We want our own six-axis robot arm for the solar panel lines that we build. It picks up strings of cells with a gripper and lays them on the glass, round the clock, about 800 arms a year. It has to carry 20 kg and reach 1,756 mm from its turning axis to the wrist centre. Our grippers load the last three axes with up to 47.6, 47.6 and 21.4 N m, and a valve unit of up to 10 kg rides on the elbow. The three big axes should do at least 180°/s and the wrist axes 360°/s. It must turn at least 150° either way and repeat within ±0.05 mm.

The gripper plate is ISO 9409-1-50-4-M6. The line's frame has four M16 anchors on a 372 mm square. With whatever goes between arm and frame, it may weigh 350 kg at most. The cabinet stands apart and feeds it from 400 V three-phase, 4.9 kW. It works in a dusty hall, so IP54. It must hold still when power goes, know its position after a long shutdown, and not lose it during upkeep. If the controls get lost at setup speed (250 mm/s at the tool), the big axes must stop before they tear their cables. It travels by truck, assembled and folded, and a crane lifts it in.

This is a middle-priced product: no luxury, but it mustn't stop a line. We have the usual machine builder's shop, with milling, turning, grinding, hobbing, sheet work, welding and painting. Suppliers do castings of every kind, forgings, extrusions, mouldings, rubber, heat treatment, plating and electronics.

# The design

**What the arm has to hold**

The worst case is the arm stretched level. The tool flange is then 708 + 868 + 115 = 1,691 mm from the shoulder axis, so 20 kg there gives 196 N × 1.69 m = 331 N m. With the arm's own weight I estimate 910 N m at J2 and 320 N m at J3, still to be tested. The wrist's 47.6 N m lets the load's centre lie 47.6 / 196 = 0.243 m from the J5 axis, 128 mm beyond the flange, which adds 25 N m to each. In that pose the 10 kg on the elbow adds 98 N × 0.89 m = 87 N m at J2 and 18 N m at J3.

**Design decisions**

1. **Link lengths.** The shoulder stands 180 mm ahead of J1, the upper arm is 708 mm, and the forearm is 860 mm long and 120 mm above the elbow axis. The reach is 180 + 708 + √(860² + 120²) = 1,756 mm. With the shoulder on the J1 axis, the two links would have to cover all of it. The tool's moment at J2 would rise to 196 × (1.756 + 0.115) = 367 N m, and the J1 motor would lose its place.

2. **J1 and J2 share one drive.** It is a 9.55 N m servo motor, straight into a cycloidal reducer of 145.61 to 1. At 80% efficiency that gives 9.55 × 145.61 × 0.8 = 1,110 N m, against about 1,020 at J2. The reducer's peak is 3,060 N m. J1 lifts no weight but swings the whole arm: the 20 kg alone, at 1.87 m, is 70 kg m², or 490 N m at 7 rad/s². Using the same drive there also saves a second set of spares. J3 has 3.82 × 126 × 0.8 = 385 N m against about 363. The reducers' own main bearings carry the links.

3. **Cables go round J1, not through it.** A hollow reducer would need its motor offset and another gear pair. Instead the motor stands on the axis, and the 24 mm harness makes a rolling loop between the base's column and a sheet drum. It rolls half as far as J1 turns. At J2 and J3 the harness hangs in open loops, and inside the upper arm it runs through the hollow casting.

4. **J4 is hollow.** Four wrist leads must pass it, while the forearm turns ±200°. A motor on the axis would block them. So a 750 W motor sits 69 mm to the side and drives a hollow strain wave unit through a 37:52 helical pair: 50 × 52/37 = 70 to 1. The motor could give 118 N m. The unit allows 108 on average, and 47.6 is needed. At 480°/s the teeth run at 419 rad/s × 40.4 mm = 17 m/s, hence helical teeth in semi-fluid grease.

5. **The J5 and J6 motors ride in the wrist.** Motors at the elbow would need nested shafts and bevel gears through the forearm, each with its own play. J5's 400 W motor lies across the wrist, 140 mm behind its axis, and drives by toothed belt. On the axis, its 114 mm body would stick out sideways. J5 gives 61 N m for 47.6. J6 is direct, with 0.64 × 50 × 0.7 = 22 N m for 21.4. The belt side needs a deeper cover, so the wrist is 198 mm wide and not symmetrical.

6. **Iron near the floor, aluminium far out.** Base, swivel, upper arm and elbow are ductile iron, for stiffness and damping. Forearm, wrist fork, tilt housing and wrist covers are A356, because their weight loads every drive behind them. The upper arm is a box about 80 × 130 mm with 12 mm walls. At its narrowest hollow section the modulus is about 140,000 mm³, so even J2's full 3,060 N m would give only 22 MPa. Stiffness and the foundry set the wall.

7. **Stops.** At J1 and J3 a cast tab or lug meets a 44 mm polyurethane sleeve on an M16 screw; at J2 the arm's flank meets a pad. They act 1.5° past the controller's limits. J1's tab has a sloping flank, so its push on the sleeve acts 175 mm from the axis, and the peak torque gives 3,060 / 0.175 = 17.5 kN. A hard blow bends the screw, which is cheap to change.

8. **Position and power loss.** Every motor has a spring brake and a multi-turn encoder. Two lithium cells, each with its own fuse and diode, keep the encoders counting, so one can be changed while the other feeds. The model has only the bare board yet. The board comes out on the back of its lid, still plugged in. Slots and holes for a gauge pin or blade mark zero on every axis.

9. **Floor, crane and truck.** A 25 mm plate, 440 mm square, adapts the 300 mm foot pattern to the 372 mm anchors. J2's peak torque alone pulls with about 3,060 / (2 × 0.3) = 5.1 kN on each of two M16 screws. Three M16 threads in the swivel take lifting eyes. Two steel braces tie the folded arm and slide off slackened screws.

**How the pieces are made at 800 a year**

- Links, housings and wrist covers: sand castings, all with cores. Weldments would need many fitted plates and stress relief each time; metal moulds are dear for shapes this large and this numerous. Walls get draft, and milled faces get 3 mm of stock.
- Motor and reducer seats at J1 to J3: ground in line in one holding, because the input gear hangs on the motor shaft and must run true in the reducer.
- J4 gears: tempered 42CrMo4, hobbed last on ground seats. Case-hardened teeth would need a gear grinder, which we don't have.
- J4 output ring, J6 nose and nose cap: turned aluminium. Cable tube and J5 spigot: turned C45 with hardened, ground seal tracks.
- Brackets, drum covers, marks and braces: laser-cut steel, bent, rolled or tapped where needed.
- Bought: motors, reducers, belt, pulleys, bearing, seals, connectors, stops and clamps.

**Order of assembly and service**

1. Clamp the harness to the base's floor. Screw the J1 reducer into the swivel, lower both onto the base, and screw the carrier from below. Set the base on its plate.
2. Fit the J1 motor, the J2 reducer and motor, the stops, then the upper arm.
3. Build the elbow on the bench, with the J4 motor turned into mesh along the helix. Hang it on, then screw the forearm to the J4 output ring.
4. Build the wrist on the bench and screw it to the forearm. Its four leads wait under the right side, still without a cover.
5. Draw the harness through the arm, plug the wrist's leads into it and close the wrist. Plug in the other motors, clamp the harness, and close the connector box and the drum.
6. Grease, leak test, set the zero marks, run in, fold and brace.

Motors come off from outside or from under the wrist covers, except J6's, which comes out with its nose. Each takes its brake along, so the gripper, which could swing down, must come off before any motor but J1's. Without J2's or J3's the arm itself would fall, so it must also be folded and tied with both braces, or hang from a crane if it can't fold. The braces can bear this. Even the level arm's own 910 − 331 = 579 N m at J2, with 87 from the 10 kg on the elbow, would press the upright brace with only 666 / 0.402 = 1.7 kN. Its 6 mm sheet, 609 mm between the screws, buckles at 4.5 kN, and its M8 screws see 45 MPa. At J3 the folded forearm and the same 10 kg make about 160 N m, which presses the wrist brace with 160 / 0.64 = 250 N. Its bends lie up to 23 mm off the line of that force, so its 4 mm sheet sees 250 × 23 / 80 = 72 MPa, and yields at 235. A J1 reducer change means lifting the arm off its plate.

**Check against the brief**

| Target | Verdict |
|---|---|
| 20 kg at 1,756 mm | reach met; torque not shown: J2 has 9% and J3 6% to spare on estimated weights and efficiency. Both are to be measured, and the motors must grow if they fall short |
| 47.6 / 47.6 / 21.4 N m | J4 and J5 met: 108 and 61; J6's 22 assumes 70% efficiency, to be tested |
| 10 kg on the elbow | four M6 threads carry it; torque as above |
| 180 and 360°/s | the drives are geared for 206, 206, 238 and 480, 412, 705; with the full load to be tested |
| ±150° turn | met: ±170° |
| ±0.05 mm | to be tested |
| Gripper plate, anchors | met: four M6 on a 50 mm circle, pilot 31.5; four 18 mm holes on a 372 mm square |
| 350 kg | met: 273 + 37.5 = 310.5 kg |
| 400 V, 4.9 kW | voltage met; J2 alone, lifting the level arm at 206°/s, needs about 1,020 × 3.6 / 0.8 = 4.6 kW at the motor shaft, or 5.1 kW from the mains if motor and cabinet lose 10%, so the controller must hold J2 to about 190°/s there and limit axes that lift together; draw to be tested on the real cycle |
| IP54 | to be tested |
| Holds still, keeps position | every axis has a brake, and two AA cells of about 2.4 Ah feed the encoders' 6 × 65 µA for some 12,000 h, or 16 months; holding the full load is to be tested |
| Stops at setup speed | J2's rear pad takes most, with the stretched arm's weight (3,060 + 1,000) / 0.115 = 35 kN or 50 MPa; its squeeze and the cables' slack are to be worked out, the pad enlarged if need be, and all to be tested |
| Truck and crane | to be tested |
| Round the clock | not shown: the life of reducers, bearings and belt is to be worked out from the real cycle, at up to 8,760 h a year |
| 800 a year, middle price | processes suit it; not costed |

**Weak spots that stay open**

- The J4 bearing allows 580 N m and carries an estimated 242 at rest. With full load the controller is set to hold the accelerations of J2 and J3, added together, to 7 rad/s², and lower while J1 or the wrist speeds up too, which costs cycle time. With the arm stretched, J2 alone at 7 makes 242 + 20 × 7 × 1.82 × 0.9 for the load + an estimated 70 for forearm and wrist, or about 540 N m, so the limit is to be checked once these parts are weighed.
- The stops don't absorb a runaway at full speed. Controller and brakes must prevent it, so before release the cabinet needs safety-rated monitoring of J1 to J3, apart from the motion control, that cuts the drives while the brakes can still stop the arm. This need is missed so far. Whether the encoders suit it, and how far the axes run on with full load, has to be worked out and tested; it may cost speed near the ends of travel. The model doesn't have this monitoring.
- J6 has less than 5% of rated torque to spare. Below 21.4 / (0.64 × 50) = 67% efficiency it needs a stronger motor.
- The drum has a 3 mm slit under the turning table. So dust can reach the cable loop; the connector box behind it is shut off with foam round the cables. If the IP54 test finds harm in the drum, the slit must get a sealing ring.
- The open loops bend tightly, to an estimated 80 mm at J2's forward end, so their life needs a test.

design.py (build123d, millimetres) builds the pieces and their assembly, and ends with product, the parts list, where each made piece names the folder of its shop programs. Its other words: bodies: what moves as one, the first standing still; joins: how the copies of a body hold; joints: a tree, each at 0 in the pose drawn; couples: gears, screws, belts and cables; cables: drawn only; order: each copy with the way it comes from, and how far; show: about six seconds of the product at work; stands: false if it is held, hung or bolted down; mounted: what a wall, door or bench holds; in_place: wound, tied or threaded where it sits; yearly: how many are made in a year; spec: the ratings, loads, sizes and flows of such a product; lead: screwed in along its way; drives: what moves each axis; tools: tool points with their payload; unit: two parts of one bought reducer or screw. Part 1 of 5:

FILE: design.py
"""Six-axis industrial arm for solar string layup: 20 kg, 1,756 mm reach, in its shipping pose."""
import math
from collections import namedtuple
from functools import cache

from build123d import *


# ---------------------------------------------------------------- axes
# The robot faces -y, and +x is its left.
SHOULDER_HEIGHT, SHOULDER_OFFSET = 450, 180
UPPER_ARM, ELBOW_OFFSET, FOREARM, FLANGE_REACH = 708, 120, 860, 115
POSE = {"J1": 0, "J2": -50, "J3": 70, "J4": 0, "J5": 70, "J6": 0}
LIMITS = {"J1": (-170, 170), "J2": (-100, 155), "J3": (-160, 86), "J4": (-200, 200), "J5": (-135, 135), "J6": (-360, 360)}
OVERRUN = 1.5  # degrees from the controller's limit to the stop

MOUNT_THICKNESS = 25

BASE = Pos(0, 0, MOUNT_THICKNESS)  # the mounting face
SHOULDER = BASE * Pos(0, -SHOULDER_OFFSET, SHOULDER_HEIGHT) * Rot(POSE["J2"], 0, 0)  # z along the upper arm
ELBOW = SHOULDER * Pos(0, 0, UPPER_ARM) * Rot(POSE["J3"], 0, 0)  # -y along the forearm
FORE = ELBOW * Pos(0, 0, ELBOW_OFFSET)
WRIST = FORE * Pos(0, -FOREARM, 0)
TILT = WRIST * Rot(POSE["J5"] - 90, 0, 0)  # -z out of the tool flange

UP, DOWN, LEFT, RIGHT, BACK, FRONT = (0, 0, 1), (0, 0, -1), (1, 0, 0), (-1, 0, 0), (0, 1, 0), (0, -1, 0)
ON, UNDER = (Align.CENTER, Align.CENTER, Align.MIN), (Align.CENTER, Align.CENTER, Align.MAX)

# ---------------------------------------------------------------- shop standards
STOCK, DRAFT, LEAD = 3, 1.2, 0.5  # machining stock, mould draft in degrees, lead-in chamfer
SLOPE = math.tan(math.radians(DRAFT))
FIT, MILLED_FIT = 0.03, 0.12  # a pilot's play in a bored or turned seat, and where an end mill circles one of the two
TIGHT = 0.02  # a reamed or bored hole is this much under the dowel or bearing that it grips
PITCH = {3: 0.5, 4: 0.7, 5: 0.8, 6: 1, 8: 1.25, 10: 1.5, 16: 2}
TAP_DRILL = {3: 2.5, 4: 3.3, 5: 4.2, 6: 5, 8: 6.8, 10: 8.5, 16: 14}
CLEAR = {3: 3.4, 4: 4.5, 5: 5.5, 6: 6.6, 8: 9, 10: 11, 16: 18}
HEAD = {3: 5.5, 4: 7, 5: 8.5, 6: 10, 8: 13, 10: 16, 16: 24}  # ISO 4762
KEY = {3: 2.5, 4: 3, 5: 4, 6: 5, 8: 6, 10: 8, 16: 14}
DRILL_POINT = 140
SPARE, THIN_SPARE = 3, 1.5  # pitches that a blind hole is drilled past the tap's tip: as a rule, and in a thin wall
# Open edges are broken 0.3: in the tumbler, with the chamfer mill or, on cast skin and on the drum covers, by hand before painting; that isn't drawn
CORD, GLAND_DEPTH, GLAND_WIDTH = 2, 1.55, 2.75  # O-rings and their glands

# ---------------------------------------------------------------- bought drives
# side of the flange, its thickness, ends of stator, brake and encoder, encoder's width, pilot, its length, bolt circle, screw,
# shaft, its length, key, end thread, sockets' distances from the flange, N m, grams
Motor = namedtuple("Motor", "side flange stator brake length cap pilot boss pcd screw shaft reach key tap sockets torque grams")
MOTOR_3000 = Motor(120, 14, 172, 226, 252, 84, 110, 6, 145, 8, 24, 55, 8, 8, (180, 238), 9.55, 14000)
MOTOR_1200 = Motor(90, 10, 144, 192, 220, 66, 80, 5, 100, 6, 16, 35, 5, 5, (122, 176), 3.82, 5600)
MOTOR_750 = Motor(80, 8, 84, 118, 142, 58, 70, 4, 90, 5, 19, 35, 6, 6, (72, 102), 2.39, 3100)
MOTOR_400 = Motor(60, 7, 66, 96, 114, 46, 50, 3.5, 70, 4, 14, 30, 5, 5, (58, 76), 1.27, 1600)
MOTOR_200 = Motor(60, 7, 42, 77, 95, 46, 50, 3.5, 70, 4, 11, 30, 4, 4, (48, 62), 0.64, 1200)

# flange, its thickness, bolt circle, screws, their size, pilot, its length, end of the case, carrier, its face,
# carrier's screws as (circle, angles in a cluster), their size, spur gears' near face, pitch radii of input and spur gears, ratio, grams
Cycloid = namedtuple("Cycloid", "od flange pcd n screw pilot depth front carrier face clusters bolt spur radii ratio grams")
CYCLOID_125 = Cycloid(221, 18, 204, 16, 10, 186, 22, 38, 160, 45, ((122, (-34, -17, 0, 17, 34)), (86, (-13, 13))), 10, 26, (9.75, 35.25), 145.61, 13900)
CYCLOID_42 = Cycloid(159, 16, 147, 16, 6, 130, 18, 28, 116, 35, ((88, (-30, -10, 10, 30)), (58, (-15, 15))), 8, 22, (8, 25), 126, 6300)

# flange, its thickness, bolt circle, screws, their size, body, its end, rear body, its length, output, its face,
# output's bolt circle, screws, their size, ratio, grams
Wave = namedtuple("Wave", "od flange pcd n screw body front rear depth output face opcd on bolt ratio grams")
WAVE_32 = Wave(147, 11, 132, 12, 5, 115, 20, 115, 32.5, 97, 25, 72, 12, 5, 50, 4360)
WAVE_20 = Wave(95, 8, 84, 12, 3, 74, 15, 74, 25.5, 62, 19, 46, 8, 4, 80, 1340)
WAVE_17 = Wave(79, 16, 71, 8, 4, 62, 27, 50, 3, 48, 29, 22, 6, 5, 50, 680)

# A hollow unit's input shaft turns in two sealed bearings of its own: its outside, its bore, its end, how far that stands out, bolt circle, screw
Hollow = namedtuple("Hollow", "shaft bore end reach pcd screw")
INPUTS = {WAVE_32: Hollow(44, 36, 54, 7, 45, 4), WAVE_20: Hollow(26, 21, 34, 6, 27.5, 3)}

# The controller brakes ahead of its limits. The stops bear the drives' peak torque, and cushion a quarter of top speed with the full load.
# A faster blow bends a sleeve's screw, which is then changed; boss, tab and lugs are stronger than it.
STOP_D, STOP_LENGTH, STOP_SCREW, STOP_THREAD = 44, 28, 16, 21  # J1 and J3: 10 of polyurethane round the screw's head
PAD_D, PAD_HEIGHT, PAD_STUD, PAD_STUD_LENGTH = 30, 15, 8, 16  # J2: solid polyurethane on a cast block
GAUGE = 4  # the pin or blade that enters both zero marks of an axis
MARK_SHEET, MARK_SPAN, MARK_LENGTH, MARK_SLOT, MARK_GAP = 4, 22, 47, 12, 1
TRUNK, LEAD_BUNDLE = 24, 20  # the sleeved harness, and the four leads of J1 and J2
SADDLE_SPAN, SADDLE_SCREW = 40, 4


# ---------------------------------------------------------------- machined features
# Each lies on a face that looks toward "way". "over" is the rough metal above that face, "cored" a hole that is there
# already, "island" what is left standing in the middle, "lead" the chamfer of a seat or spigot.
Round = namedtuple("Round", "name way at d depth over cored island lead", defaults=(0, 0, 0, 0, 0))
Oblong = namedtuple("Oblong", "name way at w h r depth over", defaults=(0, 0))
Holes = namedtuple("Holes", "name way at kind d depth through spare", defaults=(False, SPARE))  # kind: drill, sink, tap, fine, ream


def facing(point, way):
    """The plane of a face: its x lies along the piece's x, or along z where the face looks sideways."""
    z = Vector(way).normalized()
    x = Vector(UP) if abs(z.X) > 0.1 else Vector(LEFT)
    return Plane(point, x_dir=x - z * x.dot(z), z_dir=z)


def spots(centre, way, places):
    return [tuple(facing(centre, way).from_local_coords((u, v, 0))) for u, v in places]


def polar(r, degrees):
    return r * math.cos(math.radians(degrees)), r * math.sin(math.radians(degrees))


def ring(centre, way, pcd, n, start=None):
    """A bolt circle; it straddles the centre lines unless it is given a start."""
    return spots(centre, way, [polar(pcd / 2, (180 / n if start is None else start) + k * 360 / n) for k in range(n)])


def grid(centre, way, w, h):
    return spots(centre, way, [(u * w / 2, v * h / 2) for u, v in ((1, 1), (-1, 1), (-1, -1), (1, -1))])


def clusters(centre, way, unit):
    """The screws of a cycloidal reducer's carrier, on its three posts."""
    return spots(centre, way, [polar(pcd / 2, post + a) for post in (0, 120, 240) for pcd, angles in unit.clusters for a in angles])


def pairs(centre, way, out, apart):
    """Four pairs of screws, each pair in a pocket."""
    return spots(centre, way, [p for s in (-apart / 2, apart / 2) for p in ((out, s), (-out, s), (s, out), (s, -out))])


def pitch_of(holes):
    return 1 if holes.kind == "fine" else PITCH[holes.d]


def drilled(holes):
    """Diameter and full depth of the drill that makes or prepares these holes."""
    if holes.kind in ("tap", "fine"):
        return holes.d - 1 if holes.kind == "fine" else TAP_DRILL[holes.d], holes.depth + holes.spare * pitch_of(holes)
    if holes.kind == "ream":
        return round(holes.d) - 0.2, holes.depth + 1.5
    return holes.d, holes.depth


def point_of(d):
    return d / 2 / math.tan(math.radians(DRILL_POINT / 2))


def turned(profile):
    """A solid of revolution about z from (radius, z) corners."""
    return Solid.revolve(Face(Wire.make_polygon([(r, 0, z) for r, z in profile])), 360, Axis.Z)


def cutter(feature):
    """The room that a feature takes, under z = 0."""
    if isinstance(feature, Oblong):
        return Solid.extrude(Pos(0, 0, -feature.depth) * oblong(feature.w, feature.h, feature.r), (0, 0, feature.depth + feature.over))
    r, depth = feature.d / 2, feature.depth
    if isinstance(feature, Round):
        inner, lead = feature.island / 2, feature.lead
        if inner:
            return turned([(inner, -depth), (r, -depth), (r, feature.over), *([(inner - lead - feature.over, feature.over), (inner, -lead)] if lead else [(inner, feature.over)])])
        return turned([(0, -depth), (r, -depth), *([(r, -lead), (r + lead, 0)] if lead else [(r, feature.over)]), (0, feature.over)])
    if feature.through or feature.kind == "sink":
        return turned([(0, 0), (r, 0), (r, -depth), (0, -depth)])
    core, deep = drilled(feature)
    step = [(r, -depth), (core / 2, -depth)] if core < feature.d else []
    return turned([(0, 0), (r, 0), *step, (core / 2, -deep), (0, -deep - point_of(core))])


def machine(features):
    """Cuts the features out of the part that is being built."""
    for feature in features:
        tool = cutter(feature)
        add([tool.moved(facing(p, feature.way).location) for p in feature.at], mode=Mode.SUBTRACT)


def seat_for(carrier):
    """The seat of a reducer's carrier; it is circled by an end mill, as the boring head ends at 100."""
    return round(carrier - FIT + MILLED_FIT, 2)


def gland(name, way, at, pilot):
    """The step round a pilot bore that holds its O-ring."""
    return Round(name, way, [at], pilot + 2 * GLAND_WIDTH, GLAND_DEPTH, cored=pilot - 8)


# The pilot bores of motors and reducers are H7. At J1 to J3 the two are ground in line in one holding, which centres the input gear within 0.03
def motor_seat(name, way, at, motor, wall, cored):
    return [gland(name + " O-ring gland", way, at, motor.pilot),
            Round(name + " pilot bore", way, [tuple(Vector(at) - Vector(way) * GLAND_DEPTH)], motor.pilot, wall - GLAND_DEPTH, cored=cored, lead=0.3),
            Holes(name + " threads", way, ring(at, way, motor.pcd, 4), "tap", motor.screw, 2 * motor.screw)]


def reducer_seat(name, way, at, unit, pilot, cored):
    return [gland(name + " O-ring gland", way, at, pilot),
            Round(name + " pilot bore", way, [tuple(Vector(at) - Vector(way) * GLAND_DEPTH)], pilot, unit.depth + 2 - GLAND_DEPTH, cored=cored, lead=0.3),
            Holes(name + " threads", way, ring(at, way, unit.pcd, unit.n), "tap", unit.screw, 2 * unit.screw + 1)]


def grease_port(name, way, at, depth):
    """An M10 x 1 port in a spot face. It opens into the grease room through a thin wall, or by a drilled passage."""
    spot_face = Holes(name + " spot face", way, [tuple(Vector(at) + Vector(way) * 8)], "sink", 18, 8)
    if depth < 14:
        return [spot_face, Holes(name + " thread", way, [at], "fine", 10, depth, True)]
    return [spot_face, Holes(name + " passage", way, [at], "drill", 6, depth, True), Holes(name + " thread", way, [at], "fine", 10, 10)]


def zero_slot(name, way, at, length, depth, across=False):
    """One of two slots that stand in line when their axis is at zero."""
    return Oblong(name + " zero slot", way, [at], *(length, GAUGE)[::-1 if across else 1], 1.6, depth, 1)


def dowel_slot(name, way, at, d, play, depth):
    """Takes the second dowel of a pair. It holds the piece from turning about the first, and leaves their distance free."""
    return Oblong(name, way, [at], d + 2 * play, d, 0.45 * d, depth)


def mark_threads(name, way, at):
    """The two threads of a zero mark plate."""
    return Holes(name + " mark threads", way, spots(at, way, [(0, s * MARK_SPAN / 2) for s in (-1, 1)]), "tap", 4, 7.5)


def outline_of(corners):
    """A face on the xy plane from (x, y) or (x, y, radius) corners."""
    face = Face(Wire.make_polygon([(*c[:2], 0) for c in corners]))
    for x, y, radius in (c for c in corners if len(c) > 2):
        face = face.fillet_2d(radius, [min(face.vertices(), key=lambda v: math.hypot(v.X - x, v.Y - y))])
    return face


def oblong(w, h, r):
    return outline_of([(u * w / 2, v * h / 2, r) for u, v in ((1, 1), (-1, 1), (-1, -1), (1, -1))])


def disc(r):
    return Face(Wire.make_circle(r))


def teardrop(a, ra, b, rb):
    """The face round two circles on the xy plane."""
    aim = math.degrees(math.atan2(b[1] - a[1], b[0] - a[0]))
    lean = math.degrees(math.acos((ra - rb) / math.dist(a, b)))
    on_a = [Vector(a) + Vector(polar(ra, aim + t)) for t in (lean, 180, -lean)]
    on_b = [Vector(b) + Vector(polar(rb, aim + t)) for t in (-lean, 0, lean)]
    return Face(Wire([Edge.make_three_point_arc(*on_a), Edge.make_line(on_a[2], on_b[0]), Edge.make_three_point_arc(*on_b), Edge.make_line(on_b[2], on_a[0])]))


def drafted(face, way, height, draft=DRAFT):
    """A pad that rises from a face and narrows as it leaves the mould."""
    face = face if face.normal_at().dot(Vector(way)) > 0 else -face
    return Solid.extrude_taper(face, Vector(way) * height, draft)


def parted(face, way, ahead, behind, draft=DRAFT):
    """A body that is widest on the mould's parting, where the face lies."""
    return drafted(face, way, ahead, draft).fuse(drafted(face, -Vector(way), behind, draft)).clean()


def inside_corners(part):
    """The sharp concave edges."""
    normals = {}
    for face in part.faces():
        for edge in face.edges():
            normals.setdefault(edge, []).append(face.normal_at(edge @ 0.5))
    return [edge for edge, (a, *b) in normals.items() if b and a.dot(b[0]) < 0.95 and part.is_inside(edge @ 0.5 + (a - b[0]).normalized() / 5)]


def blend(casting, body, radius, where=lambda point: True):
    """Adds a body to a casting, with a fillet where the two meet."""
    add(body)
    fillet(ShapeList(edge for edge in inside_corners(casting.part) if where(edge @ 0.5) and body.is_inside(edge @ 0.5, 0.01)).sort_by(Axis.Y), radius)


def gabled(plane, low, high, half):
    """A block between two ends that fall away from the parting. The plane's x runs from end to end, and its y is the pull."""
    drop = half * SLOPE
    return Solid.extrude(plane.offset(-300) * outline_of([(low, 0), (low + drop, -half), (high - drop, -half), (high, 0), (high - drop, half), (low + drop, half)]), plane.z_dir * 600)


SIDE = Plane.YZ  # side views are drawn as (y, z)


# ---------------------------------------------------------------- base
FOOT, FOOT_CORNER, FOOT_HEIGHT, FOOT_BOLTS, WASHER_SEAT = 356, 28, 24, 300, 4
DOWELS = [(x, -162, 0) for x in (-105, 105)]
DRUM_R, DRUM_TOP, DRUM_SHEET = 170, 213, 3  # the covers lie on this radius
COLUMN_R, COLUMN_BORE, COLUMN_ROOF = 101, 152, 121
J1_SEAT = 196  # the reducer's flange bears on the swivel here
J1_CARRIER = J1_SEAT - CYCLOID_125.face
CARRIER_PILOT = 5
WALL_ANGLE, WALL_INNER = 40, 155  # the cast rear wall, to each side of the box
BOX_HALF, BOX_TOP, BOX_REAR, BOX_LEAN = 100, 152, 278, 12
BOX_MOUTH, BOX_MIDDLE = (160, 96), 83
COVER_SCREW_HEIGHTS = range(46, 191, 36)
WALL_Y, WALL_THICKNESS, WINDOW, WINDOW_AT = 210, 8, (96, 74, 8), (-20, BOX_MIDDLE)  # the wall across the box, and the cables' window in it
SEAL_SHEET, SEAL_GAP, SEAL_BOSS, SEAL_SCREWS = 8, 5.5, 10, [(-70, 86), (54, 58), (54, 108)]  # bosses set the squeeze of the foam
GREASE_WELL, J1_INLET = (56, 16), (4 - COLUMN_R, 0, J1_CARRIER - 12)  # fresh grease enters J1 from below
J1_STOP_R, J1_STOP_SEAT, J1_STOP_BOSS = 210, DRUM_TOP - 1 - STOCK, (70, 48, 16)
J1_ZERO, J1_PIN = (0, -161), 6  # at zero a pin drops through the table into the front post
POST, POST_SHEET, POST_Y, POST_FOOT, POST_FACE = 45, 6, 222, 178, -85  # the shipping post and its lower screw
POST_LUG = POST_FACE + POST_SHEET
PANEL_WAY = (0, *polar(1, BOX_LEAN))
PANEL_AT = (0, BOX_REAR, 82)
PANEL_SCREWS = [(u, v) for u in (-89, -34, 34, 89) for v in (-57, 57)]
EARTH_AT = (-BOX_HALF - 1, 240, 18)
FLOOR_SADDLE = Rot(0, 0, 28) * Pos(141, 0, FOOT_HEIGHT)  # holds the harness ahead of its loop


def cover_way(degrees):
    """Outward from the drum, at this angle from the front toward the robot's left."""
    return (*polar(1, degrees - 90), 0)


def cover_points(degrees, r):
    return [(*polar(r, degrees - 90), z) for z in COVER_SCREW_HEIGHTS]


COVER_POSTS = (0, 180 - WALL_ANGLE, WALL_ANGLE - 180)
COVER_LANDS = (DRUM_R - 0.2, DRUM_R - 0.2, DRUM_R + DRUM_SHEET - 0.2)  # the right cover lies one sheet further out
BASE_CUTS = [
    Oblong("underside", DOWN, [(0, 60, 0)], FOOT + 30, 510, 10, over=STOCK + 1),
    Round("seat of the carrier screws", DOWN, [(0, 0, COLUMN_ROOF)], COLUMN_BORE - 8, over=STOCK + 8),
    Holes("holding-down holes", UP, grid((0, 0, FOOT_HEIGHT), UP, FOOT_BOLTS, FOOT_BOLTS), "drill", CLEAR[16], FOOT_HEIGHT, True),
    Holes("saddle threads", UP, [tuple((FLOOR_SADDLE * Pos(s * SADDLE_SPAN / 2, 0, 0)).position) for s in (-1, 1)], "tap", SADDLE_SCREW, 8),
    Holes("seal plate threads", BACK, [(x, WALL_Y + SEAL_GAP, z) for x, z in SEAL_SCREWS], "tap", 4, 8.5),
    Holes("dowel hole", DOWN, DOWELS[1:], "ream", 12, FOOT_HEIGHT, True),
    dowel_slot("dowel slot", DOWN, DOWELS[0], 12, 2, FOOT_HEIGHT + 1),
    Round("top of the column", UP, [(0, 0, J1_CARRIER + CARRIER_PILOT)], 2 * COLUMN_R + 4, over=STOCK + 1),
    Round("carrier seat", UP, [(0, 0, J1_CARRIER + CARRIER_PILOT)], seat_for(CYCLOID_125.carrier), CARRIER_PILOT, lead=LEAD),
    Round("grease well", UP, [(0, 0, J1_CARRIER)], *GREASE_WELL),
    Holes("carrier screw holes", UP, clusters((0, 0, J1_CARRIER), UP, CYCLOID_125), "drill", CLEAR[10], J1_CARRIER - COLUMN_ROOF, True),
    Holes("washer seats", UP, grid((0, 0, FOOT_HEIGHT), UP, FOOT_BOLTS, FOOT_BOLTS), "sink", 34, WASHER_SEAT),
    Holes("J1 zero hole", UP, [(*J1_ZERO, DRUM_TOP - 1)], "ream", J1_PIN, 10),
    Oblong("stop seat", UP, [(0, J1_STOP_R, J1_STOP_SEAT)], J1_STOP_BOSS[0] + 10, J1_STOP_BOSS[1] + 10, 10, over=STOCK + 1),
    Holes("stop thread", UP, [(0, J1_STOP_R, J1_STOP_SEAT)], "tap", STOP_SCREW, STOP_THREAD),
    Oblong("face of the post's lug", UP, [(POST_LUG - 12, POST_Y, BOX_TOP + 4)], 24, 66, 10, over=46),
    Holes("post thread", RIGHT, [(POST_LUG, POST_Y, POST_FOOT)], "tap", 8, 12, True),
    Round("earth face", RIGHT, [EARTH_AT], 24, over=4),
    Holes("earth thread", RIGHT, [EARTH_AT], "tap", 8, 14),
    *grease_port("J1 grease inlet", RIGHT, J1_INLET, -J1_INLET[0] - GREASE_WELL[0] / 2 + 0.5),
    Oblong("panel face", PANEL_WAY, [PANEL_AT], 2 * BOX_HALF + 30, 200, 10, over=STOCK + 2),
    Holes("panel threads", PANEL_WAY, spots(PANEL_AT, PANEL_WAY, PANEL_SCREWS), "tap", 5, 10),
    *[cut for a, r in zip(COVER_POSTS, COVER_LANDS) for cut in (
        Oblong("cover land", cover_way(a), [(*polar(r, a - 90), FOOT_HEIGHT + 100.5)], *((200, 46) if a else (36, 200)), 9, over=20 if a else 8),
        Holes("cover threads", cover_way(a), cover_points(a, r), "tap", 5, 9))],
]


def box_rear(z, stock=STOCK):
    return BOX_REAR + stock - (z - PANEL_AT[2]) * math.tan(math.radians(BOX_LEAN))


def window_outline():
    """The way for the cables and their plugs, as (x, z)."""
    return (Pos(*WINDOW_AT) * oblong(*WINDOW) - Pos(*SEAL_SCREWS[0]) * disc(SEAL_BOSS + 1)).face()


@cache
def base_room():
    """What the cores leave: the column's bore, and the inside of the box."""
    with BuildPart() as bore:
        with Locations((0, 0, -STOCK - 1)):
            Cone(COLUMN_BORE / 2 + 3, COLUMN_BORE / 2, COLUMN_ROOF + 1, align=ON)
        fillet(bore.edges().sort_by(Axis.Z)[-1], 4)
        with Locations((0, 0, COLUMN_ROOF - STOCK)):  # lets the face mill in
            Cone(34.5, 33.5, STOCK + 3, align=ON)
    with BuildPart() as box:
        with BuildSketch(Plane.XZ.offset(-112)):
            with Locations((0, BOX_MIDDLE)):
                RectangleRounded(BOX_MOUTH[0], BOX_MOUTH[1], 12)
        extrude(amount=-200)
        wall = Plane.XZ.offset(-WALL_Y)
        extrude(wall * (Pos(0, BOX_MIDDLE) * oblong(2 * BOX_HALF, BOX_TOP, 1) - window_outline()), WALL_THICKNESS, FRONT, mode=Mode.SUBTRACT)
        extrude([wall * Pos(*p) * disc(SEAL_BOSS / 2) for p in SEAL_SCREWS], SEAL_GAP, BACK, mode=Mode.SUBTRACT)
    return bore.part, box.part


@cache
def base_solid():
    """The base before its cores: a foot, the column that carries J1, the rear wall, the box and the front post."""
    rise = DRUM_TOP - FOOT_HEIGHT
    with BuildPart() as base:
        with BuildSketch(Plane.XY.offset(-STOCK)):
            RectangleRounded(FOOT, FOOT, FOOT_CORNER)
        extrude(amount=FOOT_HEIGHT + STOCK, taper=2)
        top = J1_CARRIER + CARRIER_PILOT + STOCK
        with BuildSketch(Plane.XZ):
            add(outline_of([(0, FOOT_HEIGHT - 1), (COLUMN_R + 16, FOOT_HEIGHT - 1), (COLUMN_R + 16, FOOT_HEIGHT), (COLUMN_R + 3, FOOT_HEIGHT, 10), (COLUMN_R, top - 10, 6), (COLUMN_R - 12, top), (0, top)]))
        revolve(axis=Axis.Z)
        with BuildSketch(Plane.XZ) as wall:
            Polygon((WALL_INNER - rise * SLOPE, FOOT_HEIGHT - 1), (DRUM_R - 1, FOOT_HEIGHT - 1), (DRUM_R - 1 - rise * SLOPE, DRUM_TOP - 1), (WALL_INNER, DRUM_TOP - 1), align=None)
        blend(base, revolve(wall.sketch.rotate(Axis.Z, 90 - WALL_ANGLE), Axis.Z, 2 * WALL_ANGLE, mode=Mode.PRIVATE), 4)
        for a, r in zip(COVER_POSTS, COVER_LANDS):  # the covers are screwed to these
            near, far = -6 - 14 * (a < 0), 6 + 14 * (a > 0)  # the rear ones run into the box
            land = outline_of([(near, -r - 7, 3), (far, -r - 7, 3), (far + 10, -WALL_INNER + 6, 5), (near - 10, -WALL_INNER + 6, 5)])
            crown = outline_of([(near + 3.5, -r - 2.7, 2), (far - 3.5, -r - 2.7, 2), (far + 5.5, -WALL_INNER + 1.5, 3), (near - 5.5, -WALL_INNER + 1.5, 3)])
            loft([Pos(0, 0, FOOT_HEIGHT - 1) * Rot(0, 0, a) * land, Pos(0, 0, DRUM_TOP - 1) * Rot(0, 0, a) * crown], ruled=True)
        with BuildPart(mode=Mode.PRIVATE) as box:
            for z, half in ((-STOCK, BOX_HALF + 3.5), (BOX_TOP, BOX_HALF)):
                with BuildSketch(Plane.XY.offset(z)):
                    add(outline_of([(-half, 100), (half, 100), (half, box_rear(z), 5), (-half, box_rear(z), 5)]))
            loft(ruled=True)
            fillet(box.edges().group_by(Axis.Z)[-1].filter_by(lambda e: e.center().Y > 101), 4)
            with Locations((0, 0, FOOT_HEIGHT - 2)):
                Cone(WALL_INNER + 4, WALL_INNER + 5, rise, align=ON, mode=Mode.SUBTRACT)
        add(box.part)
        blend(base, drafted(Pos(0, 0, BOX_TOP - 1) * Pos(0, J1_STOP_R) * oblong(*J1_STOP_BOSS), UP, J1_STOP_SEAT + STOCK - BOX_TOP + 1, 2), 4)  # boss of the J1 stop
        blend(base, drafted(Pos(POST_LUG + 4, POST_Y, BOX_TOP - 1) * oblong(14, POST, 3), UP, 45), 3)
    return base.part


@cache
def base_casting():
    with BuildPart() as base:
        add(base_solid())
        add(list(base_room()), mode=Mode.SUBTRACT)
    return base.part


@cache
def make_base():
    with BuildPart() as base:
        add(base_casting())
        machine(BASE_CUTS)
    return base.part


MOUNT, MOUNT_CORNER, MOUNT_ANCHORS = 440, 20, 372  # the plate under the foot
MOUNT_CUTS = [
    Holes("foot threads", UP, grid((0, 0, MOUNT_THICKNESS), UP, FOOT_BOLTS, FOOT_BOLTS), "tap", 16, MOUNT_THICKNESS, True),
    Holes("dowel holes", UP, [(x, y, MOUNT_THICKNESS) for x, y, _ in DOWELS], "ream", 12 - TIGHT, MOUNT_THICKNESS, True),
    Holes("anchor holes", UP, grid((0, 0, MOUNT_THICKNESS), UP, MOUNT_ANCHORS, MOUNT_ANCHORS), "drill", CLEAR[16], MOUNT_THICKNESS, True),
]


@cache
def make_mounting_plate():
    with BuildPart() as mount:
        with BuildSketch():
            RectangleRounded(MOUNT, MOUNT, MOUNT_CORNER)
        extrude(amount=MOUNT_THICKNESS)
        machine(MOUNT_CUTS)
    return mount.part


COVER_LAP, COVER_BOTTOM = 3, FOOT_HEIGHT + 1  # degrees past the screws
COVER_SWEEP, COVER_HOLE = 180 - WALL_ANGLE + 2 * COVER_LAP, 6


def drum_cover_place(side):
    """Inner radius, and the angle from +x at which it begins."""
    return (DRUM_R, -90 - COVER_LAP) if side > 0 else (DRUM_R + DRUM_SHEET, 90 + WALL_ANGLE - COVER_LAP)


def make_drum_cover(side):
    """Half of the drum that hides the cable loop. The right one laps over the left one at the front."""
    r, start = drum_cover_place(side)
    with BuildPart() as cover:
        with BuildSketch(Plane.XZ) as strip:
            with Locations((r, COVER_BOTTOM)):
                Rectangle(DRUM_SHEET, DRUM_TOP - COVER_BOTTOM, align=Align.MIN)
        revolve(strip.sketch.rotate(Axis.Z, start), Axis.Z, COVER_SWEEP)
        machine([Holes("screw holes", cover_way(a), cover_points(a, r + DRUM_SHEET), "drill", COVER_HOLE, 4, True) for a in (0, side * (180 - WALL_ANGLE))])
    return cover.part


# ---------------------------------------------------------------- swivel
TABLE_R, TABLE_UNDER, TABLE_TOP = 175, 216, 236
SEAT_R, HUB_R, HUB_TOP = 112, 104, 258
MOTOR_TO_SEAT = 108  # at J1 and J2
J1_PEDESTAL, PEDESTAL, J1_MOTOR = 140, 128, J1_SEAT + MOTOR_TO_SEAT
BARREL_R, BARREL_LEFT, BARREL_RIGHT = 112, 14, -77
J2_SEAT = -56
J2_MOTOR = J2_SEAT + MOTOR_TO_SEAT
J2_AT = (-SHOULDER_OFFSET, SHOULDER_HEIGHT)
CHEEK_INNER, CHEEK_TOP, NECK_REAR = -67, 408, -69  # the walls beside the J1 motor
BAND_HALF, BAND_TOP, BLOCK_TOP = 20, 250, 272  # the middle band carries the harness; the outer bands and the block carry the lifting threads
BAND_PITCH, BAND_END, BLOCK_END = 85, 134, -133
# For three DIN 580 M16 eyes, whose rings of 63 turn freely. In the shipping pose the centre of gravity lies 30 inside their triangle
LIFTING_EYES = {"right": [(-111, 24, BLOCK_TOP)], "left": [(112, s * BAND_PITCH, BAND_TOP) for s in (-1, 1)]}
UPRIGHT_TOE, UPRIGHT_SCREW, UPRIGHT_SPAN = -170, 8, 24  # the foot of the harness bracket
LOOP_R, TIES_AT, TIE_SCREW = 134, (38, 68), 9  # the J1 loop's upper strand is tied under the table, at these angles from the rear
TIES = [Rot(0, 0, 90 - a) * Pos(LOOP_R, 0, TABLE_UNDER) * Rot(180, 0, 0) for a in TIES_AT]
LEAD_SADDLE = (0, 112, 288)  # holds the leads of J1 and J2 above their loop
GUSSET_X, GUSSET_TOP = 56, 420
TAB_R, TAB_FLANK = 208, 25
COLLAR, COLLAR_TOP, SLOT_Y, SLOT, SLOT_CORNER = (140, 169), 248, 136, (116, 48), 16  # where the harness rises
GEAR_ROOM, GEAR_ROOM_DEPTH, NECK_BORE, J1_NECK, J1_LIP = 168, 46, 100, 114, 12
CLAMP_HOLES = [(100, -125, TABLE_UNDER), (-150, -44, TABLE_UNDER)]  # hold the casting on the mill
ARM_INNER, ARM_R, ARM_WAIST, ARM_WAIST_AT = -86, 104, 76, 230
ARM_FLANK = math.degrees(math.acos(ARM_R / math.hypot(ARM_WAIST, ARM_WAIST_AT)) - math.atan2(ARM_WAIST_AT, ARM_WAIST))  # negative: it narrows
J2_STOP_X, J2_STOP_ALONG, STOP_BLOCK, STOP_BLOCK_END = -101, 115, (46, 26, 3), -120
BRACE_X, BRACE_SEAT = -10, SHOULDER_HEIGHT + BARREL_R + 1
J2_INDEX = (ARM_INNER + MARK_SHEET + MARK_GAP + MARK_LENGTH, J2_AT[0], BRACE_SEAT)


def j2_stop(limit, side):
    """The foot of the pad that meets the upper arm's flank just past this limit; its z looks at the flank."""
    return Pos(0, *J2_AT) * Rot(limit - side * ARM_FLANK, 0, 0) * Pos(J2_STOP_X, side * (ARM_R + PAD_HEIGHT), J2_STOP_ALONG) * Rot(side * 90, 0, 0)


J2_STOPS = [j2_stop(LIMITS["J2"][0] - OVERRUN, 1), j2_stop(LIMITS["J2"][1] + OVERRUN, -1)]
J2_PADS = [Plane(place * Rot(0, -DRAFT, 0)) for place in J2_STOPS]
J1_OUTLET = (J1_PEDESTAL / 2 - 2, 0, J1_MOTOR - 26)
J2_PORT = (J2_MOTOR - 22, J2_AT[0], J2_AT[1] + PEDESTAL / 2 - 3)
SWIVEL_CUTS = [
    Round("underside", DOWN, [(0, 0, TABLE_UNDER)], 2 * TAB_R + 16, over=28, island=2 * SEAT_R),
    Round("J1 reducer face", DOWN, [(0, 0, J1_SEAT)], 2 * SEAT_R + 8, over=STOCK + 4, cored=GEAR_ROOM - 4),
    *reducer_seat("J1 reducer", DOWN, (0, 0, J1_SEAT), CYCLOID_125, CYCLOID_125.pilot, GEAR_ROOM - 4),
    Round("J1 motor pilot bore", DOWN, [(0, 0, J1_MOTOR - J1_LIP)], MOTOR_3000.pilot, J1_LIP + STOCK + 2, 2, NECK_BORE - 4),
    Oblong("cable slot", DOWN, [(0, SLOT_Y, TABLE_UNDER)], *SLOT, SLOT_CORNER, COLLAR_TOP - TABLE_UNDER + 1),
    Holes("clamping holes", DOWN, CLAMP_HOLES, "drill", CLEAR[6], TABLE_TOP - TABLE_UNDER, True),
    Holes("J1 zero hole", DOWN, [(*J1_ZERO, TABLE_UNDER)], "ream", J1_PIN, TABLE_TOP - TABLE_UNDER, True),
    Holes("tie threads", DOWN, [tuple((place * Pos(0, TIE_SCREW, 0)).position) for place in TIES], "tap", 4, 8),
    Oblong("J1 motor face", UP, [(CHEEK_INNER + 76, NECK_REAR + 89, J1_MOTOR)], 150, 176, 31.5, over=STOCK + 2),
    *motor_seat("J1 motor", UP, (0, 0, J1_MOTOR), MOTOR_3000, 8, NECK_BORE - 4)[::2],
    Oblong("bracket seat", UP, [(UPRIGHT_TOE + 10, 0, BAND_TOP)], 44, 70, 10, over=6),
    Holes("bracket threads", UP, [(UPRIGHT_TOE + UPRIGHT_SCREW, s * UPRIGHT_SPAN / 2, BAND_TOP) for s in (-1, 1)], "tap", 6, 10),
    *[Holes(side + " lifting eye seat", UP, [(x, y, z + 8) for x, y, z in eyes], "sink", 36, 8) for side, eyes in LIFTING_EYES.items()],
    Holes("right lifting thread", UP, LIFTING_EYES["right"], "tap", 16, 30),
    Holes("left lifting threads", UP, LIFTING_EYES["left"], "tap", 16, BAND_TOP - TABLE_UNDER, True),
    Oblong("brace seat", UP, [(BRACE_X - 7, J2_AT[0], BRACE_SEAT)], 74, 60, 10, over=8),
    mark_threads("J2", UP, J2_INDEX),
    Holes("brace thread", UP, [(BRACE_X, J2_AT[0], BRACE_SEAT)], "tap", 8, 11),
    *grease_port("J2 grease inlet", UP, J2_PORT, 11),
    Round("J2 reducer face", RIGHT, [(J2_SEAT, *J2_AT)], 2 * BARREL_R + 4, over=STOCK + 1, cored=GEAR_ROOM - 4),
    *reducer_seat("J2 reducer", RIGHT, (J2_SEAT, *J2_AT), CYCLOID_125, CYCLOID_125.pilot, GEAR_ROOM - 4),
    *[Holes("J2 stop thread", tuple(pad.z_dir), [tuple(pad.origin)], "tap", PAD_STUD, PAD_STUD_LENGTH + 2) for pad in J2_PADS],
    Oblong("J2 motor face", LEFT, [(J2_MOTOR, *J2_AT)], PEDESTAL + 12, PEDESTAL + 12, 10, over=STOCK + 1),
    *motor_seat("J2 motor", LEFT, (J2_MOTOR, *J2_AT), MOTOR_3000, 8, NECK_BORE - 4),
    *grease_port("J1 grease outlet", LEFT, J1_OUTLET, 12),
    Oblong("lead saddle seat", BACK, [LEAD_SADDLE], 80, 34, 10, over=STOCK + 2),
    Holes("lead saddle threads", BACK, spots(LEAD_SADDLE, BACK, [(s * SADDLE_SPAN / 2, 0) for s in (-1, 1)]), "tap", SADDLE_SCREW, 8),
]
CHEEK = [(-146, TABLE_TOP - 8), (-154, 300, 90), (-226, 366), (J2_AT[0], J2_AT[1]), (-112, 524), (-10, 372, 200), (58, 322, 14), (58, TABLE_TOP - 8)]


def shoulder_outline():
    """The barrel and its neck, seen from the side."""
    face = (outline_of(CHEEK[::-1]) + Pos(*J2_AT) * disc(BARREL_R + 0.5)).face()
    return face.fillet_2d(30, [v for v in face.vertices() if abs(math.dist((v.X, v.Y), J2_AT) - BARREL_R - 0.5) < 0.01 and abs(v.Y - J2_AT[1]) > 1])


def tab_outline():
    """The wedge that meets the J1 stop sleeve just past each limit, seen from above."""
    touch = Vector(polar(J1_STOP_R, LIMITS["J1"][1] + OVERRUN - 90)) - Vector(polar(STOP_D / 2, TAB_FLANK))
    root, tip = ((touch.X + (touch.Y - r) * math.tan(math.radians(TAB_FLANK)), -r) for r in (TABLE_R - 10, TAB_R - 0.2))
    return outline_of([(0, -TAB_R), (*tip, 4), root, (-root[0], root[1]), (-tip[0], tip[1], 4)])


def ridge(half_x, low, high, fall=SLOPE):
    """A slab whose top and bottom fall away from the parting at x = 0, seen from the front."""
    drop = half_x * fall
    return Plane.XZ * outline_of([(0, low), (half_x, low + drop), (half_x, high - drop), (0, high), (-half_x, high - drop), (-half_x, low + drop)])


def slab(half_x, low, high):
    return Solid.extrude(Pos(0, -300, 0) * ridge(half_x, low, high), (0, 600, 0))


def lozenge(half_x, y0, y1, corner):
    """A rounded rectangle whose front and back fall away from the parting at x = 0, seen from above."""
    drop = half_x * SLOPE
    return outline_of([(0, y0), (half_x, y0 + drop, corner), (half_x, y1 - drop, corner), (0, y1), (-half_x, y1 - drop, corner), (-half_x, y0 + drop, corner)])


@cache
def swivel_room():
    """What the moulds and cores leave: the grease rooms of J1 and J2, and the pocket between the front ribs."""
    def grease_room(*corners):
        return Solid.revolve(Plane.XZ * outline_of([(0, corners[0][1]), *corners, (NECK_BORE / 2 + 1.6, MOTOR_TO_SEAT + 10), (0, MOTOR_TO_SEAT + 10)]), 360, Axis.Z)
    gears = (GEAR_ROOM / 2, GEAR_ROOM_DEPTH, 8)
    j1 = grease_room((GEAR_ROOM / 2 + 1, -STOCK - 25), gears, (J1_NECK / 2, GEAR_ROOM_DEPTH, 4), (J1_NECK / 2, MOTOR_TO_SEAT - J1_LIP, 2), (NECK_BORE / 2 + 1.6, MOTOR_TO_SEAT - J1_LIP))
    j2 = grease_room((GEAR_ROOM / 2 + 1, -STOCK - 1), gears, (NECK_BORE / 2 + 0.4, GEAR_ROOM_DEPTH, 4), (NECK_BORE / 2, -J2_SEAT))
    with BuildPart() as pocket:
        with BuildSketch(SIDE.offset(-50)):
            add(outline_of([(-240, TABLE_TOP + 1), (-112, TABLE_TOP + 1), (-104, 266), (-84, 266), (-84, 376), (-128, 340), (-170, 328), (-240, 326)]))
        extrude(amount=46)
        fillet(pocket.edges().filter_by(lambda e: e.center().Y > -239), 6)
    return Pos(0, 0, J1_SEAT) * j1, Pos(J2_SEAT, *J2_AT) * Rot(0, 90, 0) * j2, pocket.part


def plinth(plan, top):
    """A block on the table; its top falls away from the parting."""
    return Solid.extrude(plan, (0, 0, top + 1)) & slab(TABLE_R, TABLE_UNDER + 4, top)


def motor_bay():
    """The corner of the neck that the J1 motor stands in."""
    return Solid.extrude(Pos(0, 0, J1_MOTOR + 2) * outline_of([(CHEEK_INNER, NECK_REAR, 7), (70, NECK_REAR), (70, 90), (CHEEK_INNER, 90)]), (0, 0, 260))


@cache
def swivel_solid():
    """The swivel before its cores; it is parted at x = 0."""
    with BuildPart() as shoulder:  # the J2 reducer's barrel on its neck
        add(parted(SIDE * shoulder_outline(), LEFT, BARREL_LEFT, -BARREL_RIGHT))
        fillet(shoulder.faces().sort_by(Axis.X)[-1].edges(), 5)
        blend(shoulder, drafted(SIDE.offset(1) * Pos(*J2_AT) * oblong(PEDESTAL, PEDESTAL, 12), LEFT, J2_MOTOR + STOCK - 1), 6)
        add(parted(SIDE * outline_of([(J2_AT[0] - 24, 540), (J2_AT[0] - 20, BRACE_SEAT + 4, 4), (J2_AT[0] + 20, BRACE_SEAT + 4, 4), (J2_AT[0] + 24, 540)]), LEFT, BRACE_X + 15, 9 - J2_INDEX[0]))
        blend(shoulder, drafted(SIDE.offset(1) * outline_of([(-92, TABLE_TOP - 6), (-92, GUSSET_TOP, 10), (-58, GUSSET_TOP, 2), (-58, TABLE_TOP - 6)]), LEFT, GUSSET_X), 4, lambda p: p.Z > TABLE_TOP and p.Y < NECK_REAR)  # stiffens the neck sideways
        out = BARREL_RIGHT + 1 - J2_STOP_X
        for place in J2_STOPS:
            blend(shoulder, drafted(place * Pos(out, 0, out * SLOPE - STOP_BLOCK[1] / 2) * (SIDE * oblong(*STOP_BLOCK)), RIGHT, BARREL_RIGHT + 1 - STOP_BLOCK_END), 2.5)
        blend(shoulder, Pos(0, 0, TABLE_TOP - 12) * Solid.make_cylinder(TABLE_R - 1, 9), 7)
        add(motor_bay(), mode=Mode.SUBTRACT)
        flange_room = (Pos(*J2_AT) * disc(BARREL_R + 4) + outline_of([(J2_AT[0], CHEEK_TOP), (0, CHEEK_TOP), (0, 520), (J2_AT[0], 520)])).face()
        flange_room = flange_room.fillet_2d(5, [v for v in flange_room.vertices() if v.Y < J2_AT[1] and v.X < -1])
        add(drafted(SIDE.offset(J2_SEAT - STOCK) * flange_room, RIGHT, 30, -5), mode=Mode.SUBTRACT)  # the reducer's flange stands proud of the barrel
    with BuildPart() as swivel:
        with BuildSketch():  # the table, and the tab that meets the J1 stop
            Circle(TABLE_R)
            add(tab_outline())
        extrude(amount=TABLE_TOP + 10)
        add(slab(TABLE_R + 1, TABLE_UNDER - STOCK - 4, TABLE_TOP), mode=Mode.INTERSECT)
        hub = turned([(0, 160), (SEAT_R + STOCK, 160), (SEAT_R + STOCK, TABLE_TOP - 12), (HUB_R, HUB_TOP - 8), (HUB_R - 12, HUB_TOP + 2), (0, HUB_TOP + 2)])
        blend(swivel, hub & slab(120, J1_SEAT - STOCK - 2.5, HUB_TOP), 6)
        blend(swivel, plinth(lozenge(J1_PEDESTAL / 2, -J1_PEDESTAL / 2 - 1, J1_PEDESTAL / 2 + 1, 26), J1_MOTOR + STOCK + 1), 4)
        blend(swivel, plinth(lozenge(TABLE_R - 5, -BAND_HALF - 3, BAND_HALF + 3, 6), BAND_TOP + STOCK + 2), 3)
        for y in (-BAND_PITCH, BAND_PITCH):
            blend(swivel, plinth(lozenge(BAND_END, y - BAND_HALF - 3, y + BAND_HALF + 3, 14), BAND_TOP + STOCK + 2), 2)
        blend(swivel, plinth(lozenge(COLLAR[0] / 2, 60, COLLAR[1], 44), COLLAR_TOP), 2)
        _, y, z = LEAD_SADDLE
        add(parted(SIDE * outline_of([(64, HUB_TOP - 12), (y - 8, HUB_TOP - 12), (y - 6, z - 22), (y + STOCK + 0.5, z - 12, 3), (y + STOCK + 0.5, z + 14, 3), (64, z + 14)]), LEFT, 27, 27))
        (_, y, z), = LIFTING_EYES["right"]
        block = outline_of([(y - BAND_HALF - 2, TABLE_TOP - 8), (y - BAND_HALF - 2, z + STOCK, 4), (y + BAND_HALF + 2, z + STOCK, 4), (y + BAND_HALF + 2, TABLE_TOP - 8)])
        add(drafted(SIDE.offset(CHEEK_INNER) * block, RIGHT, CHEEK_INNER - BLOCK_END))
        add(shoulder.part)
    return swivel.part


@cache
def swivel_casting():
    with BuildPart() as swivel:
        add(swivel_solid())
        add(list(swivel_room()), mode=Mode.SUBTRACT)
    return swivel.part


@cache
def make_swivel():
    with BuildPart() as swivel:
        add(swivel_casting())
        machine(SWIVEL_CUTS)
    return swivel.part


# ---------------------------------------------------------------- upper arm (origin on the J2 axis, z toward J3)
ARM_WEB, ARM_OUTER, ARM_PARTING, ARM_TIP_R, ARM_WALL = -106, -186, -113, 74, 12
ARM_NECK, ARM_NECK_AT = 67, 578
J2_CARRIER = J2_SEAT - CYCLOID_125.face
J3_SEAT = -61
J3_CARRIER = J3_SEAT - CYCLOID_42.face
J2_FLOOR, J3_FLOOR = J2_CARRIER - 19, J3_CARRIER - 17  # the clusters of screws bear on these
ARM_CROWN = [(-131, -ARM_R - 10), (ARM_OUTER, 115, 400), (ARM_OUTER, 520, 400), (-129, UPPER_ARM + ARM_TIP_R + 10)]  # (x, z) of the outer face
ARM_BELLY = [(ARM_INNER, -ARM_R - 10), (ARM_INNER, 108, 40), (ARM_WEB, 172, 80), (ARM_WEB, 552, 40), (ARM_INNER, 584, 20), (ARM_INNER, UPPER_ARM + ARM_TIP_R + 10)]  # and of the inner one
ARM_MARK, POINTER_LENGTH = (ARM_INNER, 0, 200), 85  # the J2 pointer ends beside the mark on the shoulder
J3_R = 81
J3_ZERO = (ARM_INNER, J3_R + MARK_GAP + MARK_SHEET / 2, UPPER_ARM)  # a nib, whose hole faces the mark on the elbow
PAD_AT, PAD_SPAN, PAD_FACE = (152, 486), 34, ARM_OUTER - 3  # pads for the user's hoses
PLATE_AT, PLATE_SPAN = (112, 526), 38  # the cable plates' screws
J3_STOP_R, J3_STOP_SEAT = 110, ARM_INNER + 0.5
POST_TOP = SHOULDER_HEIGHT + (POST_Y + SHOULDER_OFFSET) / math.tan(math.radians(-POSE["J2"]))
POST_ALONG = math.hypot(POST_Y + SHOULDER_OFFSET, POST_TOP - SHOULDER_HEIGHT)
PLATE_THREADS = [[(PAD_FACE, s * PLATE_SPAN / 2, z) for s in (-1, 1)] for z in PLATE_AT]
ARM_DRAINS = [(ARM_INNER, 0, 88), *[(ARM_INNER, s * 33, 634) for s in (-1, 1)]]  # drain the pockets, and hold the casting on the mill
ARM_CLAMP_AT = 106  # a hole through both walls, under the lower cable plate, holds it while the J2 recess is cut

ARM_CUTS = [
    Holes("drain holes", LEFT, ARM_DRAINS, "drill", CLEAR[6], ARM_INNER - J2_FLOOR + STOCK + 2, True),
    *[Holes("clamping hole", way, [(x, 0, ARM_CLAMP_AT)], "drill", CLEAR[6], 44, True) for way, x in ((LEFT, ARM_INNER), (RIGHT, PAD_FACE - STOCK))],
    Oblong("nib face", LEFT, [(ARM_INNER, J3_ZERO[1] - 9, UPPER_ARM)], 36, 46, 10, over=STOCK + 1),
    *[cut for name, z, unit, seat, floor in (("J2", 0, CYCLOID_125, J2_CARRIER, J2_FLOOR), ("J3", UPPER_ARM, CYCLOID_42, J3_CARRIER, J3_FLOOR)) for cut in (
        Round(name + " recess", LEFT, [(ARM_INNER, 0, z)], unit.pilot + 4, ARM_INNER - seat - CARRIER_PILOT, 1),
        Round(name + " carrier seat", LEFT, [(seat + CARRIER_PILOT, 0, z)], seat_for(unit.carrier), CARRIER_PILOT, lead=LEAD),
        Round(name + " screw face", RIGHT, [(floor, 0, z)], unit.clusters[0][0] + HEAD[unit.bolt] + 6, over=STOCK + 3),
        Holes(name + " carrier screw holes", RIGHT, clusters((floor, 0, z), RIGHT, unit), "drill", CLEAR[unit.bolt], seat - floor, True),
        Holes(name + " grease outlet", RIGHT, [(floor, 0, z)], "fine", 10, seat - floor, True))],
    Round("J3 stop seat", LEFT, [(J3_STOP_SEAT, 0, UPPER_ARM - J3_STOP_R)], STOP_D + 12, over=STOCK + 1),
    Holes("J3 stop thread", LEFT, [(J3_STOP_SEAT, 0, UPPER_ARM - J3_STOP_R)], "tap", STOP_SCREW, STOP_THREAD, spare=THIN_SPARE),
    Round("post seat", LEFT, [(POST_FACE, 0, POST_ALONG)], 44, over=STOCK + 1),
    Holes("post thread", LEFT, [(POST_FACE, 0, POST_ALONG)], "tap", 8, 12),
    Oblong("zero mark seat", LEFT, [ARM_MARK], 30, 56, 10, over=STOCK + 1),
    mark_threads("J2", LEFT, ARM_MARK),
    Holes("J3 zero hole", LEFT, [J3_ZERO], "ream", GAUGE, ARM_INNER - ARM_PARTING + 5, True),
    Oblong("pads", RIGHT, [(PAD_FACE, 0, z) for z in PAD_AT + PLATE_AT], 32, 76, 10, over=STOCK + 1),
    Holes("pad threads", RIGHT, [(PAD_FACE, s * PAD_SPAN / 2, z) for z in PAD_AT for s in (-1, 1)], "tap", 6, 9),
    Holes("cable plate threads", RIGHT, PLATE_THREADS[0] + PLATE_THREADS[1], "tap", 6, 9.5),
]


def arm_outline():
    """The upper arm seen from the side: a circle at each joint, and flanks that narrow in two steps."""
    start = polar(ARM_R, -ARM_FLANK)
    to_tip = math.degrees(math.atan2(UPPER_ARM - ARM_NECK_AT, ARM_NECK) - math.acos(ARM_TIP_R / math.hypot(ARM_NECK, UPPER_ARM - ARM_NECK_AT)))
    end = polar(ARM_TIP_R, -to_tip)
    flank = [start, (ARM_WAIST, ARM_WAIST_AT), (ARM_NECK, ARM_NECK_AT), (end[0], UPPER_ARM + end[1])]
    other = [(-y, z) for y, z in flank]
    lines = [Edge.make_line(a, b) for side in (flank, other) for a, b in zip(side, side[1:])]
    face = Face(Wire([*lines, Edge.make_three_point_arc(flank[0], (0, -ARM_R), other[0]), Edge.make_three_point_arc(flank[-1], (0, UPPER_ARM + ARM_TIP_R), other[-1])]))
    return face.fillet_2d(900, [v for v in face.vertices() if 100 < v.Y < UPPER_ARM - 100])


@cache
def arm_solid():
    with BuildPart() as arm:
        add(parted(SIDE.offset(ARM_PARTING) * arm_outline(), LEFT, ARM_INNER - ARM_PARTING + 2, ARM_PARTING - ARM_OUTER + 2, 2))
        extrude(Plane.XZ * outline_of(ARM_CROWN + ARM_BELLY[::-1]), 150, both=True, mode=Mode.INTERSECT)
        flanks = arm.faces().filter_by(lambda f: abs(f.normal_at().X) < 0.1)
        rims = ShapeList({e for f in flanks for e in f.edges() if min(abs(v.X - ARM_PARTING) for v in e.vertices()) > 1})
        fillet(rims.filter_by(lambda e: e.center().X < ARM_PARTING), 9)
        flanks = arm.faces().filter_by(lambda f: 0 < f.normal_at().X < 0.1)
        fillet({e for f in flanks for e in f.edges() if min(v.X for v in e.vertices()) > ARM_PARTING + 1}, 4)
        for z, span in [(z, PAD_SPAN) for z in PAD_AT] + [(z, PLATE_SPAN) for z in PLATE_AT]:
            blend(arm, drafted(SIDE.offset(ARM_OUTER + 8) * teardrop((-span / 2, z), 11, (span / 2, z), 11), RIGHT, ARM_OUTER + 8 - PAD_FACE + STOCK, 5), 3)
        for x, z, r in ((J3_STOP_SEAT, UPPER_ARM - J3_STOP_R, STOP_D / 2 + 4), (POST_FACE, POST_ALONG, 18)):
            blend(arm, drafted(facing((ARM_WEB - 1, 0, z), LEFT) * disc(r), LEFT, x + STOCK - ARM_WEB + 1, 5), 3)
        blend(arm, drafted(facing((ARM_WEB - 1, *ARM_MARK[1:]), LEFT) * oblong(20, 42, 6), LEFT, ARM_MARK[0] + STOCK - ARM_WEB + 1, 5), 2)
        add(parted(SIDE.offset(ARM_PARTING) * teardrop((ARM_TIP_R - 3, UPPER_ARM), 12, J3_ZERO[1:], 7), LEFT, ARM_INNER + STOCK - ARM_PARTING, 4, 2))
    return arm.part


@cache
def arm_room():
    """The core: the hollow that the harness runs in, and the pocket at each end, into which it opens."""
    with BuildPart() as room:
        with BuildPart() as hollow:
            half = [(ARM_WAIST + 10 - ARM_WALL, 130, 20), (ARM_WAIST - 1 - ARM_WALL, ARM_WAIST_AT), (ARM_NECK - ARM_WALL, 515, 20)]
            extrude(SIDE.offset(ARM_WEB - ARM_WALL) * outline_of(half + [(-c[0], *c[1:]) for c in half[::-1]]), ARM_WEB - ARM_OUTER - 2 * ARM_WALL - 1, RIGHT)
            fillet(hollow.edges().filter_by(lambda e: abs(e.tangent_at().X) < 0.5), 6)
        extrude(Plane.XY.offset(70) * Pos(-147, 0) * oblong(42, 64, 10), 520, UP)
        for floor, shape in ((J2_FLOOR, teardrop((0, 0), 80, (0, 44), 50)), (J3_FLOOR, teardrop((0, UPPER_ARM), 57, (0, 584), 40))):
            with BuildPart() as pocket:
                add(drafted(SIDE.offset(floor - STOCK) * shape, RIGHT, 72, -3))
                fillet(pocket.faces().sort_by(Axis.X)[-1].edges(), 3)
    return room.part


@cache
def arm_casting():
    with BuildPart() as arm:
        add(arm_solid())
        add(arm_room(), mode=Mode.SUBTRACT)
    return arm.part


@cache
def make_upper_arm():
    with BuildPart() as arm:
        add(arm_casting())
        machine(ARM_CUTS)
    return arm.part


# ---------------------------------------------------------------- elbow housing (origin on the J3 axis)
J3_LEFT, J3_MOTOR = 12, 25
J3_GEAR_ROOM = 123  # its wall stays as cast, well clear of the teeth of the reducer's spur gears
J4_R, J4_SEAT, J4_MOTOR = 74, -192, -104
J4_MODULE, J4_HELIX, J4_PINION, J4_GEAR = 1.5, 15, 37, 52
PINION_R, GEAR_R = (J4_MODULE * teeth / 2 / math.cos(math.radians(J4_HELIX)) for teeth in (J4_PINION, J4_GEAR))
J4_CENTRES = PINION_R + GEAR_R
GEAR_BOSS_R, GEAR_BOSS_END, GEAR_ROOM_Y = 47, -170, (-159, -123)
TUBE_SEAT = GEAR_ROOM_Y[1] + STOCK
NECK_RIGHT, NECK_LEFT = -54, 11
TUBE_FLANGE, TUBE_PILOT, TUBE_PCD = 56, 34, 47
ELBOW_TOP, ELBOW_PLATE_Y = ELBOW_OFFSET + J4_R + 2, -124
LOAD_AT, LOAD_SPAN = (-147, -172), 40  # four free threads for the 10 kg that may ride on the elbow
LUG_R, LUG_CIRCLE, LUG_SWEEP, LUG_END = 10, 99, 22, -J4_R - MARK_GAP  # each stop lug runs out into a buttress
J4_PORTS = [(-J4_R + 4, -140, ELBOW_OFFSET), (J4_CENTRES + GEAR_BOSS_R - 3, -140, ELBOW_OFFSET)]
J3_PORT = (-28, 0, -J3_R + 3)
J4_MARK_Y = -182
J4_MARKS = {way: (way[0] * (J4_R + MARK_GAP), J4_MARK_Y, ELBOW_OFFSET) for way in (LEFT, RIGHT)}
J3_INDEX = (ARM_INNER + MARK_GAP + MARK_LENGTH, J3_R + MARK_GAP, 0)


def j3_lug(limit, side):
    """The centres of nose and tail of the lug that meets the upper arm's stop sleeve, just past this limit."""
    apart = math.degrees(math.acos((J3_STOP_R ** 2 + LUG_CIRCLE ** 2 - (LUG_R + STOP_D / 2) ** 2) / (2 * J3_STOP_R * LUG_CIRCLE)))
    nose = -90 - limit - side * (OVERRUN + apart)
    return polar(LUG_CIRCLE, nose), polar(LUG_CIRCLE - 2, nose - side * LUG_SWEEP)


J3_LUGS = [j3_lug(LIMITS["J3"][0], -1), j3_lug(LIMITS["J3"][1], 1)]
ELBOW_PLATE_THREADS = [(s * PLATE_SPAN / 2, ELBOW_PLATE_Y, ELBOW_TOP) for s in (-1, 1)]
